A customer builds 48 V servers for open racks and needs a right-angle busbar connector cable: a two-pole lead that plugs blind onto the live bar as the server slides in, and feeds the power board about 400 mm of cable away. Plan on 50,000 a year at $14 or less each to make. We're a cable-assembly house with a small mould and press shop. No mould with more than two slides, please, and final assembly is bench work with nothing to cure.

What it meets is fixed. The bar is an upright blade 6 mm thick, positive on one face and return on the other, in an earthed cage 19.4 wide inside whose edge is level with the blade's. With the server latched, that edge is 5 to 7 mm out from the server's rear panel, measured from its inside face. The panel's cut-out is 25.2 wide and 28.2 high, with a notch 9 x 3.5 in the middle of the top and a tongue 5.2 x 2 in the middle of the bottom. Beside it, 42 apart, sit two screwed bushes that slide in sideways: shoulder 4 x 8.5 long, flange 9 x 15 x 1.5. Each pole on the board has an M4 bolt and a 2 mm peg. The pegs are 5.5 to opposite sides, and 10.5 (positive) or 9 (return) further along.

It carries 100 A all day at 51 V, at 10 to 75 °C. A server can sit 2.5 mm to either side and 1.5 up or down. Earth has to touch first, by 1 mm at least, and the power contacts should wipe 5 mm. Pushing on takes 60 N at most, each pole's cables stand a 136 N tug, and the poles stay 1 mm apart. Plastics are V-0. The connector can be 35 deep behind the panel and 32 high. It mustn't seat upside down, and the leads mustn't swap on the board.

---

## What the brief comes down to

Three things pull against each other: 100 A needs thick copper, blind mating needs soft springs and a floating body, and there are only 35 mm behind the panel. I size copper for about 5 A/mm² and take friction as 0.3. Positions are in mm from the middle of the body's front face, with y towards the bar. The panel's inside face is then at y 1.3 to 1.5, and the latched blade's edge at y 6.3 to 8.5.

## Turning 100 A sideways in 35 mm

| Choice | Taken | Alternative | Why it loses |
|---|---|---|---|
| Cable exit | conductor bent, cables leave sideways | straight back, then bend the cable | plate 10.5 + weld 10 + fan-out 5 + bend 21 + half a cable 3.5 = 50 deep |
| Four cables | two flat pairs, one above the other | all in one row | 4 x 7 = 28, behind 12 of plate: 40 deep |
| | | pairs on edge | two 15 mm sleeves + two 1.8 walls = 33.6 high |
| Contacts | two rows of five fingers a pole | ten in one row | in 16.7 mm of height each is 0.95 wide; at 0.8 thick that is 13 A/mm² |
| Finger alloy | phosphor bronze | high-conductivity spring copper | saves about 2 W but costs more |

Each pole has a 2 mm copper plate. Its head stands beside the slot, and its pad turns through 90° towards the cable side. The narrowest section is the neck between them, 10.2 x 2 = 20.4 mm², or 4.9 A/mm². Two 6 AWG cables give 26.6 mm², or 3.8 A/mm².

The positive pad has to cross above the return plate. They are 1.6 apart there, with a shelf of the cover between them.

## Ten fingers a pole, met in turn

Copper is no spring, so bronze leaves are riveted to the plates. Free crowns stand about 4.7 apart, so a centred 6 mm blade presses each about 0.65 aside.

- **Long fingers:** 0.8 thick, 2.7 wide, 22.4 from plate to crown. Stiffness is 3EI/L³ = 3.4 N/mm. The die bends the knee 2° further than it sits, which adds 0.17 at the crown, so each presses with about 2.8 N.
- **Short fingers:** 0.6 thick, 15 long, 4.75 N/mm, about 3.1 N. With the blade hard against one prong they bend up to 0.93, and the root sees 3Etδ/2L² = 410 MPa, against a yield of about 550 for spring-hard bronze. How much force they lose by relaxing in the heat is to be tested.

The rows are about 7 apart, so the blade spreads one and then the other. The peak comes at the short row: 37 N on its ramps, 8 N from the long row sliding and 5 N from the earth, about 50 N. Both rows at once would take about 83 N.

The long tips rest behind a plastic lip, and the short tips lie 0.3 behind the slot's face, so the blade can't stub either.

Bronze has about 15% of copper's conductivity. The leaves lose about 0.6 W each, 2.3 W in all, against 5.2 W in the cables. I accept that for the price.

## Earth first

A bronze spring on each side carries three fingers that rub inside the cage and two arms that press on the panel. The fingers are 20.6 across when free, for the 19.4 cage. They touch at y 25.3, the power fingers at 23.2.

Each finger lies in a groove up to a kink at y 12 and bends from there. I expect about 3 N a finger, still to be tested. Four bosses 1.3 high keep the panel from crushing the arms.

## Floating, and only one way up

Forked ears straddle the bushes. Their slots are 8.2 high for a 4 mm shoulder and leave 3 to either side. The prongs' bevelled noses gather blade and cage from 3.1 aside, so the plastic does the aligning. But nothing centres the body yet: left at one end of its float, it can be 3 + 2.5 = 5.5 from a bar that is off the other way, and the noses then stub. It needs a spring that holds it within 0.6 of the middle, which isn't in the model.

A key on top alone can't settle polarity: it is 3.5 high, and the float is 4.2 in all. So the underside has a keyway 2 deep for the panel's tongue. Upside down, the key meets the tongue: the body and key are 27.4 high there, and 26.2 is free.

## Holding it shut without screws or glue

The plates press into drafted slots from behind, where a tooth on each edge bites 0.15. The cover snaps over two barbs, and its slotted ribs back the plates. Its cable side is open, so it slides on after the cables have been welded at both ends. A pull on the cables passes from the ribs through the cover's far wall into the housing, and a push passes through a post between the exits.

## Pieces and processes

| Piece | Material | Process, and what it asks |
|---|---|---|
| Housing | PA6-GF30 V0 | injection mould, two slides (barbs, back of key); 0.5° draft, cored ears |
| Cover | PA6-GF30 V0 | injection mould, one slide; 1.8 walls, 1.2 ribs |
| 2 plates | copper, silvered | progressive die; relief at the bend, weld pad left bare |
| 2 long, 2 short leaves | phosphor bronze, silver over nickel | progressive die; inside bends of 2 mm, slits of 0.8 |
| 2 ground springs | phosphor bronze, tin over nickel | progressive die; one thickness, 0.5 |
| 2 lugs | copper 3 mm, tinned | progressive die; holes no smaller than 0.8 of the thickness |

One leaf of each kind serves both poles, which saves two dies. Bought in are four 2.5 mm copper rivets, 6 AWG fine-stranded cable, and thin-wall heat-shrink sleeves, 0.5 thick as shrunk.

Cables are welded ultrasonically to flat pads, so there is no barrel to form and no solder to wick up the strands. Each lug is cranked 4.8, which brings its bolting face level with the outside of the sleeve.

## Order of assembly

1. Cut and strip the cables; weld each pair to its plate.
2. Slide on the sleeves; weld on the lugs.
3. Rivet a long and a short leaf to each plate; shrink the sleeves.
4. Clip the ground springs over the ears and heat-stake two studs over each.
5. Press in both poles over a gauge blade, which leads the long tips behind their lips.
6. Snap on the cover; gauge the gap and the ground tips; test polarity, resistance and insulation.

## Check

| Target | Verdict |
|---|---|
| 100 A at up to 75 °C | to be tested; plates 4.9, cables 3.8, lugs 2.1 A/mm², but short fingers 6.4 |
| 2.5 aside, 1.5 up or down | aside missed: the float is 3.0, but an uncentred body can be 5.5 off and the noses gather 3.1, so a centring spring must be added; up or down met: 2.1 |
| Earth first by 1 mm | met: 2.1 centred; with the blade against a prong, 2.3 for the earth spring that touches first (0.9 for the other) |
| 5 mm wipe | met: 5.5 on the short row, 12.9 on the long |
| 60 N push | about 50 N by calculation; to be tested |
| 136 N tug | to be tested; the weld sees 136/115 = 1.2 MPa, the plastic decides |
| Poles 1 mm apart | met: 1.6 |
| V-0 plastics | met by the mouldings' grade; to be checked for the sleeves and the cables' insulation |
| 35 deep, 32 high | met: 29.5 and 27.5 |
| Not upside down | met: 1.2 too high to pass |
| Leads not swapped | met: bolt-to-peg distances differ by 1.3, the holes' play is 0.35 |
| 400 mm of cable | met: cut to 400 |
| Two slides, nothing to cure | met |
| $14 | not costed; served by shared leaves, bronze, stamping, snaps and staking |

Weak spots I accept:

- The bronze fingers run warmer than a better-conducting alloy would.
- With the blade hard against one prong, the short fingers opposite drop to about 1.7 N; the 100 A test must cover that position.
- The ground fingers' knee must be held to half a degree, or their tips lift into the way of the cage's edge. Hence the gauge.
- Changing the lead means undoing two screws outside the panel as well as the lugs' bolts.

design.py (build123d, millimetres) builds the pieces and their assembly, and ends with product, the parts list, where each made piece names the folder of its shop programs. Its other words: bodies: what moves as one, the first standing still; joins: how the copies of a body hold; flexible: thin and springy; cables: drawn only; order: each copy with the way it comes from, and how far; show: about six seconds of the product at work; set: formed after fitting; part_of: the larger machine; in_place: wound, tied or threaded where it sits; limbs: a latch, tab or flap that bends as part of its piece; yearly: how many are made in a year; spec: the ratings, loads, sizes and flows of such a product; lead: screwed in along its way; tools: tool points with their payload.

FILE: design.py
"""Right-angle 48 V, 100 A busbar clip with two cable pairs and bolt-on lugs."""
from math import atan2, cos, degrees, radians, sin, tan

from build123d import *


# The clip's pieces share one origin, the middle of the flange's front face; the prongs point along +y.
WIDTH, HEIGHT, CORNER, DRAFT = 26, 24, 0.8, 0.5
SEAM_Y, BACK_Y, WALL, FILLET, EDGE_R, PLAY = -7, -28, 1.8, 0.5, 0.3, 0.1

# Prongs: they straddle the blade, inside the busbar's earthed cage
BLADE, SLOT_FLOOR_Y = 6, 4  # open rack 48 V laminated busbar
PRONG = [(3.2, SLOT_FLOOR_Y), (3.4, 27.5), (6.1, 30.5), (6.6, 30.5), (9.1, 27.5), (9.4, 0)]  # the nose gathers blade and cage from 3 aside
POCKET_X, POCKET_Y, POCKET_H = (1, 6.3), 27.1, 17.4  # room of the contact fingers
LIP_X, LIP_Y, LIP_LEAD = 4.25, 25, 0.6  # the long fingers' tips press on the back of this lip
GROOVES = [(8.9, 0, 4.4), (7.2, 22, 4.9)]  # under each ground finger, and deeper under its tip: floor x, start y, width
GROOVE_REACH = 2

# Polarity: the key on top and the keyway below shift the middle of the section up by 5.5, against 4 of vertical play.
# The panel's cut-out is 25.2 x 28.2, with a notch 9 x 3.5 above and a tongue 5.2 x 2 below; upside down, the clip is 1.2 too high to pass the tongue
KEY_W, KEY_Y, KEY_H, KEY_R, KEY_RIB, KEY_TIP_Y = 11, (-5, -2), 3.5, 0.4, 2.6, 3.5
KEYWAY_W, KEYWAY_H = 11.8, 2

# Ears: they float on two M3 bushes of the chassis, whose oblong flanges (9 x 15 x 1.5) cover both tines and miss the cover all through the float.
# The bushes slide into the forks from the side, key into the panel and are screwed from its outside, clear of the cables
FLOAT_X, FLOAT_Z, BUSH_X, SHOULDER_D, SHOULDER_L, SHOULDER_PLAY = 3, 2, 21, 4, 8.5, 0.2
SPAN, EAR_H, EAR_R = 52, 22, 4
EAR_SLOT, EAR_SLOT_X = SHOULDER_D + 2 * (FLOAT_Z + PLAY), BUSH_X - SHOULDER_D / 2 - FLOAT_X
EAR_WALL, EAR_CORE_DEPTH = 1.6, 5
BOSS_D, BOSS_Z, BOSS_H = 3, 8.7, SEAM_Y + SHOULDER_L - SHOULDER_PLAY  # four bosses ride on the panel, so it can't crush the ground springs

# Spigot, snap and ribs between housing and cover
SPIGOT_Y, BARB_X, BARB_Y, BARB, BARB_PLAY = -11.7, (-2.5, 5), -9.6, 0.65, 0.1
RIB, RIB_Y, RIB_Z, RIB_LEAD, LEAD = 1.2, -13, 3, 0.9, 0.4
POST_H = 2 * RIB_Z + RIB  # the cover's post reaches into the spigot's side, and takes a push along the cables
PLATE_PLAY, END_PLAY, SHELF_PLAY = 0.2, 0.15, 0.25  # in the cover; a plate's play lies on the side that the contact force doesn't load

# Terminal plates
PLATE_T, PLATE_R, PLATE_X, PLATE_CORNER = 2, 1.8, 5.7, 1
HEAD_Y, HEAD_H, WEB_Z = (-10.5, -1), 19.4, 5.7
TOOTH = [(-2.5, 0), (-4.5, 0.25), (-5, 0.25), (-5.2, 0)]  # y, height: one on each edge of the head bites into the housing
PAD_W, PAD_Y, PAD_Z, PAD_END = 13, -19, 7.3, 21.5
RIVET_D, RIVET_HOLE, RIVET_PITCH, RIVET_HEAD, RIVET_HEAD_H = 2.5, 2.6, 7.5, 4.4, 1.5
RIVET_Y, RELIEF_Z = sum(HEAD_Y) / 2, PAD_Z - PLATE_R - PLATE_T / 2

# Contact leaves, in two rows that the blade meets in turn. Centre lines run through root, knee, crown and tip;
# the crowns stand 4.7 apart, so the blade presses each finger 0.65 aside
FINGERS, FINGER_W, SLIT, LEAF_R, LEAF_CORNER = 5, 2.7, 0.8, 2, 1
LONG_T, SHORT_T, DEFLECTION = 0.8, 0.6, 0.65
LEAF_H = FINGERS * (FINGER_W + SLIT) - SLIT
LONG_X, SHORT_X = PLATE_X - LONG_T / 2, PLATE_X - LONG_T - SHORT_T / 2
LONG_LINE = [(LONG_X, HEAD_Y[0]), (LONG_X, 16.5), (2.2, 21.6), (LIP_X + LONG_T / 2, 24.6), (LIP_X + LONG_T / 2, POCKET_Y - 0.5)]
PRELOAD = 2  # degrees that the long fingers' knee is bent further than it sits
SHORT_LINE = [(SHORT_X, HEAD_Y[0]), (SHORT_X, 1), (2.55, 14.5), (3.85, 16.5)]
GRIP = PLATE_T + LONG_T + SHORT_T

# Ground springs: three fingers each lie on their grooves' floors up to a kink, and bend from there. Their crowns are 20.6 across and lead the
# contacts' by 2, so the earth makes first
GROUND_T, GROUND_R, GROUND_W, GROUND_PITCH, GROUND_FLEX, KINK_Y = 0.5, 1, 4, 7, 0.6, 12
SPINE_X, FOOT_H, KNEE_X = (10.6, 13.8), 2 * GROUND_PITCH + GROUND_W, GROOVES[0][0] + GROUND_T / 2
GROUND_LINE = [(SPINE_X[0], GROUND_T / 2), (KNEE_X, GROUND_T / 2), (KNEE_X - KINK_Y * tan(radians(DRAFT)), KINK_Y), (10.1, 24), (8.6, 26.8)]
GROUND_PRELOAD = 1  # degrees that the fingers' knee is bent less than it sits: they press on their grooves' floors, with their tips behind the prong's face
STUD_D, STUD_HOLE, STUD_HEAD, STUD_HEAD_H = 1.6, 1.7, 2.8, 0.6  # two studs of the housing are heat-staked over each spine
STUD_X = sum(SPINE_X) / 2
# Two tapered arms press their crowns on the panel: 0.9 down when it lies on the bosses, 0.7 when mated, with about 2.6 N
ARM_Z, ARM_TIP_W, ARM_SLIT, ARM_FLEX = (4.3, 6.5), 1.2, 0.6, 0.9
ARM_Y = BOSS_H + ARM_FLEX - GROUND_T / 2
ARM_LINE = [(SPINE_X[1], GROUND_T / 2), (14.2, GROUND_T / 2), (24.7, ARM_Y), (25.7, ARM_Y - 0.4)]
CLASP_X, CLASP_Z, CLASP_R, HOOK_Y, HOOK_ANGLE = (13.3, 18.3), 10.7, 1.5, -6, 35  # two clasps snap over the ear
CLASP_PRELOAD = 1.5  # degrees that each clasp is bent further than it sits
HOOK_DROP = (HOOK_Y - SEAM_Y) * tan(radians(HOOK_ANGLE))
CLASP_LINE = [(GROUND_T / 2, ARM_Z[1] + ARM_SLIT), (GROUND_T / 2, CLASP_Z + GROUND_T / 2),
              (HOOK_Y - PLAY, CLASP_Z + GROUND_T / 2), (SEAM_Y - PLAY, CLASP_Z + GROUND_T / 2 - HOOK_DROP)]

# Cables, welds and lugs. Their origin is the end of the pad, on its welded face; the cables leave along +x.
CABLE_D, CORE_D, CABLE_Z = 7, 5, 0.8
WELD_L, WELD_W, WELD_T, FAN_L = 10, 11.5, 2.4, 5  # 26.6 mm2 of strands
LUG_L, LUG_W, LUG_T, LUG_R, LUG_CORNER = 50, 20, 3, 3, 3
CRANK, CRANK_X, CRANK_ANGLE = 4.8, -15, 45
LUG_LINE = [(-LUG_L, CRANK - LUG_T / 2), (CRANK_X - CRANK / tan(radians(CRANK_ANGLE)), CRANK - LUG_T / 2), (CRANK_X, -LUG_T / 2), (0, -LUG_T / 2)]
BOLT_HOLE, BOLT_X = 4.3, -35  # M4 clearance, ISO 273 fine
PEG_HOLE, PEG_Y = 2.4, 5.5
PEG_X = {1: -45.5, -1: -44}  # positive, return: neither lug fits the other pole's peg, whichever face is up

# Sleeves as shrunk: x, width, underside, top, corner radius. Their 0.5 wall is drawn filling the hollows beside the weld
CLIP_SLEEVE = [(-11.5, 14, -2.5, 2.9, 1), (-1.5, 14, -2.5, 2.9, 1), (1.5, 13, -2.5, 3.3, 1.8), (5.5, 15, -3.2, 4.8, 3.8), (17, 15, -3.2, 4.8, 3.8)]
LUG_SLEEVE = [(-17.5, 21, -1.9, 3.7, 1), (-14, 21, -3.5, 2.4, 1), (-9, 21, -3.5, 3, 1.2), (-1.5, 21, -3.6, 3.1, 1.2),
              (2.5, 15, -3.2, 4, 2.8), (5.5, 15, -3.2, 4.8, 3.8), (14, 15, -3.2, 4.8, 3.8)]

RED_LUG, BLACK_LUG = (-41, 80.5, 10.6, 60, 2), (-46.5, 16, 10.8, 77, 8)
RED_RUN = [(62, -15.5, 18.5, 0), (98, -8.5, 18.5, 20), (126, 14, 18, 65), (134, 50, 16, 115),
           (120.5, 94.5, 14, 110), (89, 128, 12, 95), (43, 140.5, 11, 90), (-2.5, 124.5, 11, 85)]
BLACK_RUN = [(62, -15.5, 5, 0), (96, -2, 5.5, 25), (120.5, 26, 6.5, 55), (122.5, 66, 7, 55),
             (100.5, 106.5, 7, 55), (62, 126.5, 7, 60), (18.5, 121.5, 8, 65), (-20, 90, 9, 75), (-34, 59, 10, 85)]


def across(y):
    """The plane across the prongs at y, with x to the right and z up; its normal points to the rear."""
    return Plane.XZ.offset(-y)


def between(x0, x1, y0, y1, r=0):
    """A rectangle by its sides."""
    w, h = abs(x1 - x0), abs(y1 - y0)
    with BuildSketch() as sketch, Locations(((x0 + x1) / 2, (y0 + y1) / 2)):
        if r:
            RectangleRounded(w, h, r)
        else:
            Rectangle(w, h)
    return sketch.sketch


def strip(line, t, r):
    """The section of a strip, t thick, bent about its centre line with inside radius r."""
    with BuildSketch() as sketch:
        with BuildLine():
            FilletPolyline(*line, radius=r + t / 2)
        trace(line_width=t)
    return sketch.sketch


def pole_pocket():
    """The room of the right-hand pole in the housing."""
    with BuildPart() as pocket:
        with BuildSketch(across(POCKET_Y)):
            add(between(*POCKET_X, -POCKET_H / 2, POCKET_H / 2, FILLET))
        extrude(amount=POCKET_Y - SPIGOT_Y, taper=-DRAFT)
        with BuildSketch():
            add(between(0, LIP_X, LIP_Y, POCKET_Y + 1))
            chamfer(vertices().group_by(Axis.X)[-1].sort_by(Axis.Y)[0], LIP_LEAD)
        extrude(amount=HEIGHT, both=True, mode=Mode.SUBTRACT)
        # the slot of the plate's head: it has no play where the contact force loads it, outside at the floor and inside at the rear,
        # and its draft wedges the plate; it runs out through the spigot
        inner, outer, lean = PLATE_X, PLATE_X + PLATE_T, (HEAD_Y[1] - HEAD_Y[0]) * tan(radians(DRAFT))
        with BuildSketch():
            Polygon((outer, HEAD_Y[1]), (inner + lean, HEAD_Y[1]), (inner, HEAD_Y[0]), (inner - LEAD, SPIGOT_Y),
                    (outer + LEAD, SPIGOT_Y), (outer + lean, HEAD_Y[0]), align=None)
        extrude(amount=HEIGHT / 2, both=True)
        with BuildSketch(across(SEAM_Y)), GridLocations(0, HEAD_H + 2 * PLAY + HEIGHT, 1, 2):
            Rectangle(WIDTH, HEIGHT)
        extrude(amount=SEAM_Y, mode=Mode.SUBTRACT)
        with BuildSketch(across(HEAD_Y[1] - WALL)):  # clears the rivets' heads
            add(between(PLATE_X + 1, PLATE_X + PLATE_T + RIVET_HEAD_H + 0.5, -LEAF_H / 2, LEAF_H / 2, FILLET))
        extrude(amount=HEAD_Y[1] - WALL - SPIGOT_Y, taper=-DRAFT)
    return pocket.part


def ear_outline(inset=0):
    """Both forked ears, or what lies inset within their rims."""
    with BuildSketch() as ears:
        RectangleRounded(SPAN - 2 * inset, EAR_H - 2 * inset, EAR_R - inset)
        with GridLocations(2 * EAR_SLOT_X + SPAN, 0, 2, 1):
            RectangleRounded(SPAN + 2 * inset, EAR_SLOT + 2 * inset, 2 + inset, mode=Mode.SUBTRACT)
        fillet(vertices().filter_by(lambda v: abs(v.X) > SPAN / 2 - inset - PLAY and abs(v.Y) < EAR_SLOT / 2 + inset + PLAY), 1)
        if inset:
            Rectangle(WIDTH + PLAY, HEIGHT, mode=Mode.SUBTRACT)
    return ears.sketch


def stud(staked):
    """A stud on the flange as staked, or as moulded, with the same volume."""
    with BuildPart() as head:
        with BuildSketch(across(GROUND_T)):
            Circle(STUD_HEAD / 2)
        extrude(amount=-STUD_HEAD_H)
        fillet(edges().sort_by(Axis.Y)[-1], EDGE_R)
    with BuildPart() as pin:
        with BuildSketch(across(0)) as section:
            Circle(STUD_D / 2)
        extrude(amount=-GROUND_T - (0 if staked else head.part.volume / section.sketch.area))
        if staked:
            add(head.part)
    return pin.part


def make_housing(staked=True):
    tip_y, spigot_z = max(y for x, y in PRONG), HEIGHT / 2 - WALL - PLAY
    with BuildPart() as housing:
        # flange and prongs
        with BuildSketch(across(SEAM_Y)):
            RectangleRounded(WIDTH, HEIGHT, CORNER)
        extrude(amount=SEAM_Y - tip_y, taper=DRAFT)
        with BuildSketch():
            Polygon((0, SEAM_Y), (WIDTH, SEAM_Y), (WIDTH, 0), *PRONG[::-1], (0, SLOT_FLOOR_Y), align=None)
            mirror(about=Plane.YZ)
            fillet(vertices().filter_by(lambda v: 1 < abs(v.X) < WIDTH / 2), FILLET)
        extrude(amount=HEIGHT, both=True, mode=Mode.INTERSECT)
        for x, y, width in GROOVES:
            with BuildSketch(across(y)), GridLocations(2 * x + GROOVE_REACH, GROUND_PITCH, 2, 3):
                Rectangle(GROOVE_REACH, width)
            extrude(amount=y - tip_y, taper=-DRAFT, mode=Mode.SUBTRACT)
        # forked ears, cored from the rear
        with BuildSketch(across(SEAM_Y)):
            add(ear_outline())
        extrude(amount=SEAM_Y, taper=DRAFT)
        with BuildSketch(across(SEAM_Y)):
            add(ear_outline(EAR_WALL))
        extrude(amount=-EAR_CORE_DEPTH, taper=DRAFT, mode=Mode.SUBTRACT)
        # seats of the ground springs' clasps
        with BuildSketch(Plane.YZ.offset(CLASP_X[0] - PLAY), Plane.YZ.offset(-CLASP_X[1] - PLAY)):
            Polygon((1, 0), (1, HEIGHT), (SEAM_Y, HEIGHT), (SEAM_Y, CLASP_Z - HOOK_DROP), (HOOK_Y, CLASP_Z), (0, CLASP_Z), (0, 0), align=None)
            fillet(vertices().filter_by_position(Axis.Y, CLASP_Z - PLAY, CLASP_Z + PLAY), CLASP_R)
            mirror(about=Plane.XZ)
        extrude(amount=CLASP_X[1] - CLASP_X[0] + 2 * PLAY, mode=Mode.SUBTRACT)
        # bosses and studs on the front
        with BuildSketch(across(0)), GridLocations(2 * BUSH_X, 2 * BOSS_Z, 2, 2):
            Circle(BOSS_D / 2)
        extrude(amount=-BOSS_H, taper=DRAFT)
        fillet(edges(Select.LAST).group_by(Axis.Y)[-1], FILLET)
        with Locations(*[(x, 0, z * GROUND_PITCH / 2) for x in (-STUD_X, STUD_X) for z in (-1, 1)]):
            add(stud(staked))
        # key and keyway
        with BuildSketch(Plane.XY.offset(HEIGHT / 2 - 1)):
            add(between(-KEY_W / 2, KEY_W / 2, *KEY_Y, FILLET))
            Polygon((-KEY_RIB / 2, KEY_Y[1]), (KEY_RIB / 2, KEY_Y[1]), (KEY_RIB / 2 - PLAY, KEY_TIP_Y), (PLAY - KEY_RIB / 2, KEY_TIP_Y), align=None)
        extrude(amount=KEY_H + 1)
        fillet(faces().sort_by(Axis.Z)[-1].edges(), KEY_R)
        with BuildSketch(across(0)), Locations((0, -HEIGHT / 2)):
            RectangleRounded(KEYWAY_W, 2 * KEYWAY_H, FILLET)
        extrude(amount=-tip_y, taper=-DRAFT, mode=Mode.SUBTRACT)
        # spigot, with the wall that closes the cover's open side, the seat of its post, and two barbs
        with BuildSketch(across(SEAM_Y)):
            add(between(WALL + PLAY - WIDTH / 2, WIDTH / 2 - PLAY, -spigot_z, spigot_z, FILLET))
            with Locations((WIDTH / 2, 0)):
                Rectangle(2 * (WALL + PLAY), POST_H + 2 * PLAY, mode=Mode.SUBTRACT)
        extrude(amount=SEAM_Y - SPIGOT_Y, taper=DRAFT)
        with BuildSketch(Plane.YZ.offset(BARB_X[0])):
            Polygon((SPIGOT_Y, spigot_z - 0.5), (BARB_Y, spigot_z - 0.5), (BARB_Y, spigot_z + BARB), (BARB_Y - 0.4, spigot_z + BARB), (SPIGOT_Y, spigot_z - PLAY), align=None)
            mirror(about=Plane.XZ)
        extrude(amount=BARB_X[1] - BARB_X[0])
        with Locations(Rot(0, 0, 0), Rot(0, 180, 0)):
            add(pole_pocket(), mode=Mode.SUBTRACT)
    return housing.part


def barb_grooves():
    """The two grooves inside the cover that take the barbs; they run out at the cable side"""
    with BuildPart() as grooves:
        with BuildSketch(Plane.YZ.offset(BARB_X[0] - 0.3)):
            add(between(SPIGOT_Y, BARB_Y + BARB_PLAY, HEIGHT / 2 - 2 * WALL, HEIGHT / 2 - WALL + BARB))
            mirror(about=Plane.XZ)
        extrude(amount=WIDTH / 2 - BARB_X[0] + 1, taper=-DRAFT)
    return grooves.part


def make_cover():
    floor_y, inside_z = BACK_Y + WALL, HEIGHT / 2 - WALL
    with BuildPart() as cover:
        with BuildSketch(across(SEAM_Y)):
            add(between(-WIDTH / 2, WIDTH, -HEIGHT / 2, HEIGHT / 2, CORNER))
        extrude(amount=SEAM_Y - BACK_Y, taper=DRAFT)
        with BuildSketch(across(SEAM_Y)):
            add(between(WALL - WIDTH / 2, WIDTH + WALL, -inside_z, inside_z))
        extrude(amount=SEAM_Y - floor_y, taper=DRAFT, mode=Mode.SUBTRACT)
        fillet(edges().filter_by(lambda e: e.center().X < WIDTH / 2 and e.is_interior), FILLET)
        # a post between the cable exits, which runs on beside the spigot
        with BuildSketch(across(floor_y)):
            add(between(WIDTH / 2 - WALL - 1.5 * PLAY, WIDTH / 2 + WALL, -POST_H / 2, POST_H / 2))
        extrude(amount=floor_y - SEAM_Y + LEAD, taper=DRAFT)
        chamfer(edges(Select.LAST).group_by(Axis.Y)[-1], LEAD)
        # two ribs from the post to the far wall, and a shelf between the poles
        with BuildSketch(across(floor_y)):
            with GridLocations(0, 2 * RIB_Z, 1, 2):
                Rectangle(WIDTH - WALL, RIB)
            add(between(-RIB / 2, RIB / 2, RIB_Z, WEB_Z + SHELF_PLAY))
            add(between(PLATE_R - PLATE_X, PLATE_X + PLATE_T + 1, WEB_Z + SHELF_PLAY, PAD_Z - SHELF_PLAY))
        extrude(amount=floor_y - RIB_Y, taper=DRAFT)
        chamfer(edges().filter_by_position(Axis.Y, RIB_Y - PLAY, RIB_Y + PLAY).sort_by(Axis.Z)[-1], LEAD)
        split(bisect_by=Plane.YZ.offset(WIDTH / 2), keep=Keep.BOTTOM)
        fillet(faces().sort_by(Axis.Y)[0].edges(), FILLET)
        # slots in the ribs hold the plates' webs against contact force and cable pull; their floors take the mating force
        inner, outer, seat_y = PLATE_X, PLATE_X + PLATE_T + PLATE_PLAY, PAD_Y - PAD_W / 2 - END_PLAY
        with BuildSketch():
            Polygon((inner, seat_y), (outer, seat_y), (outer + PLAY, RIB_Y - 2 * RIB_LEAD), (outer + RIB_LEAD, RIB_Y),
                    (inner - RIB_LEAD, RIB_Y), (inner - PLAY, RIB_Y - 2 * RIB_LEAD), align=None)
            mirror(about=Plane.YZ)
        extrude(amount=RIB_Z + RIB, both=True, mode=Mode.SUBTRACT)
        add(barb_grooves(), mode=Mode.SUBTRACT)
    return cover.part


def make_leaf(line, t):
    with BuildPart() as leaf:
        with BuildSketch():
            add(strip(line, t, LEAF_R))
        extrude(amount=LEAF_H / 2, both=True)
        fillet(edges().filter_by(Axis.X).group_by(Axis.Y)[0], LEAF_CORNER)
        with BuildSketch(Plane.YZ):
            with Locations((POCKET_Y / 2, 0)), GridLocations(0, FINGER_W + SLIT, 1, FINGERS - 1):
                SlotOverall(POCKET_Y, SLIT)
            with Locations((RIVET_Y, 0)), GridLocations(0, RIVET_PITCH, 1, 2):
                Circle(RIVET_HOLE / 2)
        extrude(amount=WIDTH, mode=Mode.SUBTRACT)
    return leaf.part


def make_long_leaf():
    return make_leaf(LONG_LINE, LONG_T)


def make_short_leaf():
    return make_leaf(SHORT_LINE, SHORT_T)


def plate_line(side):
    """Centre line of a plate's web and pad. side: 1 positive (left, pad on top), -1 return (right, pad below)."""
    x, z = -side * (PLATE_X + PLATE_T / 2), side * (PAD_Z + PLATE_T / 2)
    return [(x, -side * WEB_Z), (x, z), (PAD_END, z)]


def make_plate(side):
    (x, far), _, _ = line = plate_line(side)
    rear, front = PAD_Y - PAD_W / 2, PAD_Y + PAD_W / 2
    relief = side * (RELIEF_Z + PLATE_CORNER)
    with BuildPart() as plate:
        with BuildSketch(across(PAD_Y)):
            add(strip(line, PLATE_T, PLATE_R))
        extrude(amount=PAD_W / 2, both=True)
        fillet(edges().filter_by(Axis.Z).group_by(Axis.X)[-1], PLATE_CORNER)
        fillet(edges().filter_by(Axis.X).group_by(Axis.Y)[0].sort_by(Axis.Z)[0 if side > 0 else -1], PLATE_CORNER)
        with BuildSketch(Plane.YZ.offset(x)):
            add(between(*HEAD_Y, -HEAD_H / 2, HEAD_H / 2, PLATE_CORNER))
            Polygon(*[(y, HEAD_H / 2 + h) for y, h in TOOTH], *[(y, -HEAD_H / 2 - h) for y, h in reversed(TOOTH)], align=None)
            add(between(front, HEAD_Y[0], far, relief))
            fillet(vertices().filter_by(lambda v: abs(v.X - HEAD_Y[0]) + abs(v.Y - far) < PLAY), PLATE_CORNER)
            with Locations(((front + HEAD_Y[0]) / 2, relief)):
                Circle((HEAD_Y[0] - front) / 2, mode=Mode.SUBTRACT)
            with Locations((RIVET_Y, 0)), GridLocations(0, RIVET_PITCH, 1, 2):
                Circle(RIVET_HOLE / 2, mode=Mode.SUBTRACT)
        extrude(amount=PLATE_T / 2, both=True)
    return plate.part


def make_positive_plate():
    return make_plate(1)


def make_return_plate():
    return make_plate(-1)

def make_ground_spring():
    arm_end = ARM_LINE[-1][0] + PLAY
    with BuildPart() as spring:
        # arms
        with BuildSketch():
            add(strip(ARM_LINE, GROUND_T, GROUND_R))
        extrude(amount=FOOT_H / 2, both=True)
        with BuildSketch(across(0)):
            Polygon((SPINE_X[1], ARM_Z[0]), (arm_end, ARM_Z[0]), (arm_end, ARM_Z[0] + ARM_TIP_W), (SPINE_X[1], ARM_Z[1]), align=None)
            mirror(about=Plane.XZ)
        extrude(amount=FOOT_H, both=True, mode=Mode.INTERSECT)
        # spine, fingers and clasps
        with BuildSketch(across(0)):
            add(between(*SPINE_X, -FOOT_H / 2, FOOT_H / 2))
            with Locations((STUD_X, 0)), GridLocations(0, GROUND_PITCH, 1, 2):
                Circle(STUD_HOLE / 2, mode=Mode.SUBTRACT)
        extrude(amount=-GROUND_T)
        with BuildSketch(*[Plane.XY.offset(i * GROUND_PITCH) for i in (-1, 0, 1)]):
            add(strip(GROUND_LINE, GROUND_T, GROUND_R))
        extrude(amount=GROUND_W / 2, both=True)
        with BuildSketch(Plane.YZ.offset(CLASP_X[0])):
            add(strip(CLASP_LINE, GROUND_T, CLASP_R))
            mirror(about=Plane.XZ)
        extrude(amount=CLASP_X[1] - CLASP_X[0])
    return spring.part


def make_lug(side):
    with BuildPart() as lug:
        with BuildSketch(Plane.XZ):
            add(strip(LUG_LINE, LUG_T, LUG_R))
        extrude(amount=LUG_W / 2, both=True)
        ends = edges().filter_by(Axis.Z).group_by(Axis.X)
        fillet(ends[0] + ends[-1], LUG_CORNER)
        with Locations((BOLT_X, 0, CRANK)):
            Hole(BOLT_HOLE / 2)
        with Locations((PEG_X[side], side * PEG_Y, CRANK)):
            Hole(PEG_HOLE / 2)
    return lug.part


def make_positive_lug():
    return make_lug(1)


def make_return_lug():
    return make_lug(-1)


def make_cable_end():
    """The stripped strands of one pair, compacted by the ultrasonic weld."""
    with BuildPart() as end:
        with BuildSketch(Plane.YZ) as flat:
            add(between(-WELD_W / 2, WELD_W / 2, 0, WELD_T, 0.4))
        extrude(amount=-WELD_L)
        with BuildSketch(Plane.YZ.offset(FAN_L)) as cores, Locations((0, CABLE_Z)):
            RectangleRounded(CABLE_D + CORE_D, CORE_D, 2.4)
        loft([flat.sketch.face(), cores.sketch.face()])
    return end.part


def make_sleeve(rows, pad):
    with BuildPart() as sleeve:
        for a, b in zip(rows, rows[1:]):  # each stretch eases from one row into the next
            for along, eased in ((0, 0), (0.25, 0.16), (0.5, 0.5), (0.75, 0.84), (1, 1)):
                w, z0, z1, r = (p + (q - p) * eased for p, q in zip(a[1:], b[1:]))
                with BuildSketch(Plane.YZ.offset(a[0] + (b[0] - a[0]) * along)):
                    add(between(-w / 2, w / 2, z0, z1, r))
            loft()
        add([pad, make_cable_end()], mode=Mode.SUBTRACT)
        with BuildSketch(Plane.YZ.offset(FAN_L)), Locations((0, CABLE_Z)):
            SlotOverall(2 * CABLE_D, CABLE_D)
        extrude(amount=rows[-1][0], mode=Mode.SUBTRACT)
    return sleeve.part


def make_clip_sleeve():
    return make_sleeve(CLIP_SLEEVE, RETURN_PAD.inverse() * make_return_plate())


def make_lug_sleeve():
    return make_sleeve(LUG_SLEEVE, make_return_lug())


def make_rivet():
    with BuildPart() as rivet:
        with BuildSketch(Plane.XZ):
            with BuildLine():
                for z, way in ((0, 1), (-GRIP, -1)):
                    TangentArc((0, z + way * RIVET_HEAD_H), (RIVET_HEAD / 2, z), tangent=(1, 0))
                Polyline((RIVET_HEAD / 2, 0), (RIVET_D / 2, 0), (RIVET_D / 2, -GRIP), (RIVET_HEAD / 2, -GRIP))
                Line((0, RIVET_HEAD_H), (0, -GRIP - RIVET_HEAD_H))
            make_face()
        revolve(axis=Axis.Z)
    return rivet.part


CLIP = Location((0, 0, HEIGHT / 2))
SIDES = [CLIP * Rot(0, 180, 0), CLIP]  # left is positive, right is return
POSITIVE_PAD = Location((PAD_END, PAD_Y, PAD_Z), (180, 0, 0))
RETURN_PAD = Location((PAD_END, PAD_Y, -PAD_Z))
LUGS = [Pos(x, y, z) * Rot(0, 0, heading) * Rot(lean - 90, 0, 0) for x, y, z, heading, lean in (RED_LUG, BLACK_LUG)]


def cable(pad, run, lug, side, finish):
    """One cable of a pair, from the weld on the clip's pad to the weld on the lug."""
    def straight(place, xs, y, way):
        return [((place * Pos(x, y, CABLE_Z)).position, way * Plane(place).x_dir) for x in xs]

    start = straight(CLIP * pad, (FAN_L, CLIP_SLEEVE[-1][0]), side * CABLE_D / 2 * Plane(pad).y_dir.Y, 1)
    end = straight(lug, (LUG_SLEEVE[-1][0], FAN_L), -side * CABLE_D / 2, -1)
    middles = [start[-1][0], *(Vector(row[:3]) for row in run), end[0][0]]
    points = []
    for a, b, c, (*_, twist) in zip(middles, middles[1:], middles[2:], run):
        left = Vector(0, 0, 1).cross(c - a).normalized()
        points.append(b + (left * cos(radians(twist)) + Vector(0, 0, sin(radians(twist)))) * (side * CABLE_D / 2))
    chain = [start[-1][0], *points, end[0][0]]
    bends = [(b, (c - a).normalized()) for a, b, c in zip(chain, chain[1:], chain[2:])]
    return {"d": CABLE_D, "finish": finish, "through": [["lead", list(p), list(way)] for p, way in start + bends + end]}


def fingers(name, copy, side, line, root_y, flex):
    """A leaf's fingers as they bend when the crown is pressed aside by flex, outward if positive."""
    return {"name": name, "of": copy, "box": [[0, root_y + 1, -HEIGHT / 2], [SPINE_X[0], POCKET_Y + 1, HEIGHT / 2]], "at": [side * line[1][0], root_y, HEIGHT / 2],
            "axis": [0, 0, -side if flex > 0 else side], "range": [0, round(degrees(atan2(abs(flex), line[2][1] - root_y)), 1)]}


if __name__ == "__main__":
    long_leaf, short_leaf, ground_spring, rivet = make_long_leaf(), make_short_leaf(), make_ground_spring(), make_rivet()
    cable_end, clip_sleeve, lug_sleeve = make_cable_end(), make_clip_sleeve(), make_lug_sleeve()
    pads = [CLIP * POSITIVE_PAD, CLIP * RETURN_PAD]
    assembly = Compound(children=[
        CLIP * make_housing(),  # Housing-1
        CLIP * make_cover(),  # Cover-1
        CLIP * make_positive_plate(),  # Positive plate-1
        CLIP * make_return_plate(),  # Return plate-1
        *[side * long_leaf for side in SIDES],  # Long contact
        *[side * short_leaf for side in SIDES],  # Short contact
        *[side * Location((PLATE_X + PLATE_T, RIVET_Y, z), (0, 90, 0)) * rivet for side in SIDES for z in (-RIVET_PITCH / 2, RIVET_PITCH / 2)],  # Rivet
        *[side * ground_spring for side in SIDES],  # Ground spring
        LUGS[0] * make_positive_lug(),  # Positive lug-1
        LUGS[1] * make_return_lug(),  # Return lug-1
        *[place * cable_end for place in pads + LUGS],  # Cable end
        *[place * clip_sleeve for place in pads],  # Clip sleeve
        *[place * lug_sleeve for place in LUGS],  # Lug sleeve
    ])

PLATES, LUG_COPIES = ["Positive plate-1", "Return plate-1"], ["Positive lug-1", "Return lug-1"]
LIMBS = [fingers(f"{name} {hand}", f"{piece}-{n}", side, *rest) for n, hand, side in ((1, "left", -1), (2, "right", 1)) for name, piece, *rest in (
    ("ground fingers", "Ground spring", GROUND_LINE[1:], KINK_Y, -GROUND_FLEX),
    ("long fingers", "Long contact", LONG_LINE, HEAD_Y[1], DEFLECTION),
    ("short fingers", "Short contact", SHORT_LINE, HEAD_Y[1], DEFLECTION))]

product = {
    "name": "Right-angle busbar connector cable assembly",
    "yearly": 50000,
    "part_of": "open rack server",
    "pieces": {
        "Housing": {"folder": "housing", "material": "PA6-GF30 V0", "finish": "black plastic", "set": True},
        "Cover": {"folder": "cover", "material": "PA6-GF30 V0", "finish": "black plastic"},
        "Positive plate": {"folder": "positive_plate", "material": "copper", "finish": "silver"},
        "Return plate": {"folder": "return_plate", "material": "copper", "finish": "silver"},
        "Long contact": {"folder": "long_contact", "material": "phosphor bronze", "finish": "silver", "flexible": True},
        "Short contact": {"folder": "short_contact", "material": "phosphor bronze", "finish": "silver", "flexible": True},
        "Ground spring": {"folder": "ground_spring", "material": "phosphor bronze", "finish": "tin", "flexible": True},
        "Positive lug": {"folder": "positive_lug", "material": "copper", "finish": "tin"},
        "Return lug": {"folder": "return_lug", "material": "copper", "finish": "tin"},
        # solid rivets, named by their grip and drawn as set; they come 6.5 long, and the second head is upset in place
        "Rivet": {"bought": f"RIVET {RIVET_D}x{GRIP:.1f}", "material": "copper", "finish": "copper"},
        # no part of its own: the strands of the cables themselves, which the weld compacts
        "Cable end": {"bought": "stripped end of two 6 AWG stranded copper cables", "material": "copper", "finish": "copper"},
        "Clip sleeve": {"bought": "very-thin-wall heat-shrink tube 19 mm 2:1, wall 0.5 as shrunk, 30 long", "material": "polyolefin", "finish": "black plastic", "flexible": True, "grams": 1},
        "Lug sleeve": {"bought": "very-thin-wall heat-shrink tube 19 mm 2:1, wall 0.5 as shrunk, 35 long", "material": "polyolefin", "finish": "black plastic", "flexible": True, "grams": 1.5},
    },
    "bodies": {"lead": ["Housing-1"]},
    "joins": [
        ["Cover-1", "Housing-1", "snap"],
        *[["Housing-1", f"Ground spring-{n}", "stake"] for n in (1, 2)],
        *[[plate, "Housing-1", "press"] for plate in PLATES],
        *[[f"Cable end-{n}", pad, "weld"] for n, pad in enumerate(PLATES + LUG_COPIES, 1)],  # ultrasonic, with no melt, on pads left bare of plating
    ],
    "limbs": LIMBS,
    # 6 AWG fine-stranded copper in cross-linked polyolefin, all cut to 400; as they lie their lengths differ a little
    "cables": [cable(pad, run, lug, side, finish) for pad, run, lug, finish in (
        (POSITIVE_PAD, RED_RUN, LUGS[0], "#e02818 plastic"), (RETURN_PAD, BLACK_RUN, LUGS[1], "black plastic")) for side in (1, -1)],
    "order": [
        *[{"group": f"pole {n}", "steps": [
            {"put": [plate]},
            {"put": [f"Cable end-{n}"], "from": [1, 0, 0], "travel": 20},
            {"put": [f"Long contact-{n}"], "from": [0, 1, 0], "travel": 20},
            {"put": [f"Short contact-{n}"], "from": [way, 0, 0], "travel": 8},
            {"put": [f"Rivet-{2 * n - 1}", f"Rivet-{2 * n}"], "from": [-way, 0, 0], "travel": 10},
            {"put": [f"Clip sleeve-{n}"], "in_place": "threaded"}]} for n, plate, way in zip((1, 2), PLATES, (1, -1))],
        *[{"group": f"lug {n}", "steps": [
            {"put": [lug]},
            {"put": [f"Cable end-{n + 2}"], "from": list(Plane(place).z_dir), "travel": 10},
            {"put": [f"Lug sleeve-{n}"], "in_place": "threaded"}]} for n, lug, place in zip((1, 2), LUG_COPIES, LUGS)],
        {"put": ["Housing-1"]},
        {"put": ["Ground spring-1", "Ground spring-2"], "from": [0, 1, 0], "travel": 45},
        {"put": ["@pole 2"], "from": [0, -1, 0], "travel": 45},  # a gauge blade in the slot leads the long fingers' tips behind their lips
        {"put": ["@pole 1"], "from": [0, -1, 0], "travel": 60},
        {"put": ["Cover-1"], "from": [0, -1, 0], "travel": 25},
        {"put": ["@lug 1"], "from": [0, 0, 1], "travel": 30},
        {"put": ["@lug 2"], "from": [0, 0, 1], "travel": 30},
    ],
    "show": [
        *[{"move": {limb["name"]: limb["range"][1] for limb in LIMBS[row::3]}, "seconds": 1} for row in range(3)],
        *[{"move": {limb["name"]: 0 for limb in LIMBS[row::3]}, "seconds": 1} for row in (2, 1, 0)],
    ],
    "spec": {
        "volts": 51,
        "amps": {**{copy: 100 for copy in PLATES + LUG_COPIES}, "Long contact-1": 48, "Short contact-1": 52},
        "watts": 5100,  # passed on to the server
        "celsius": [10, 75],
        "mates": [["Housing-1", f"48 V busbar blade {BLADE} mm"]],
        "loads": [{"on": plate, "newtons": 136, "way": way} for plate in PLATES for way in ([0, -1, 0], [1, 0, 0], [-1, 0, 0])],  # push-out, and pull and push on a cable pair
        "swap": {"pull": [0, -1, 0], "grip": "Cover-1", "tools": True},  # the lead, after the lug bolts and the two screws outside the panel; the server comes off the bar by hand
    },
}
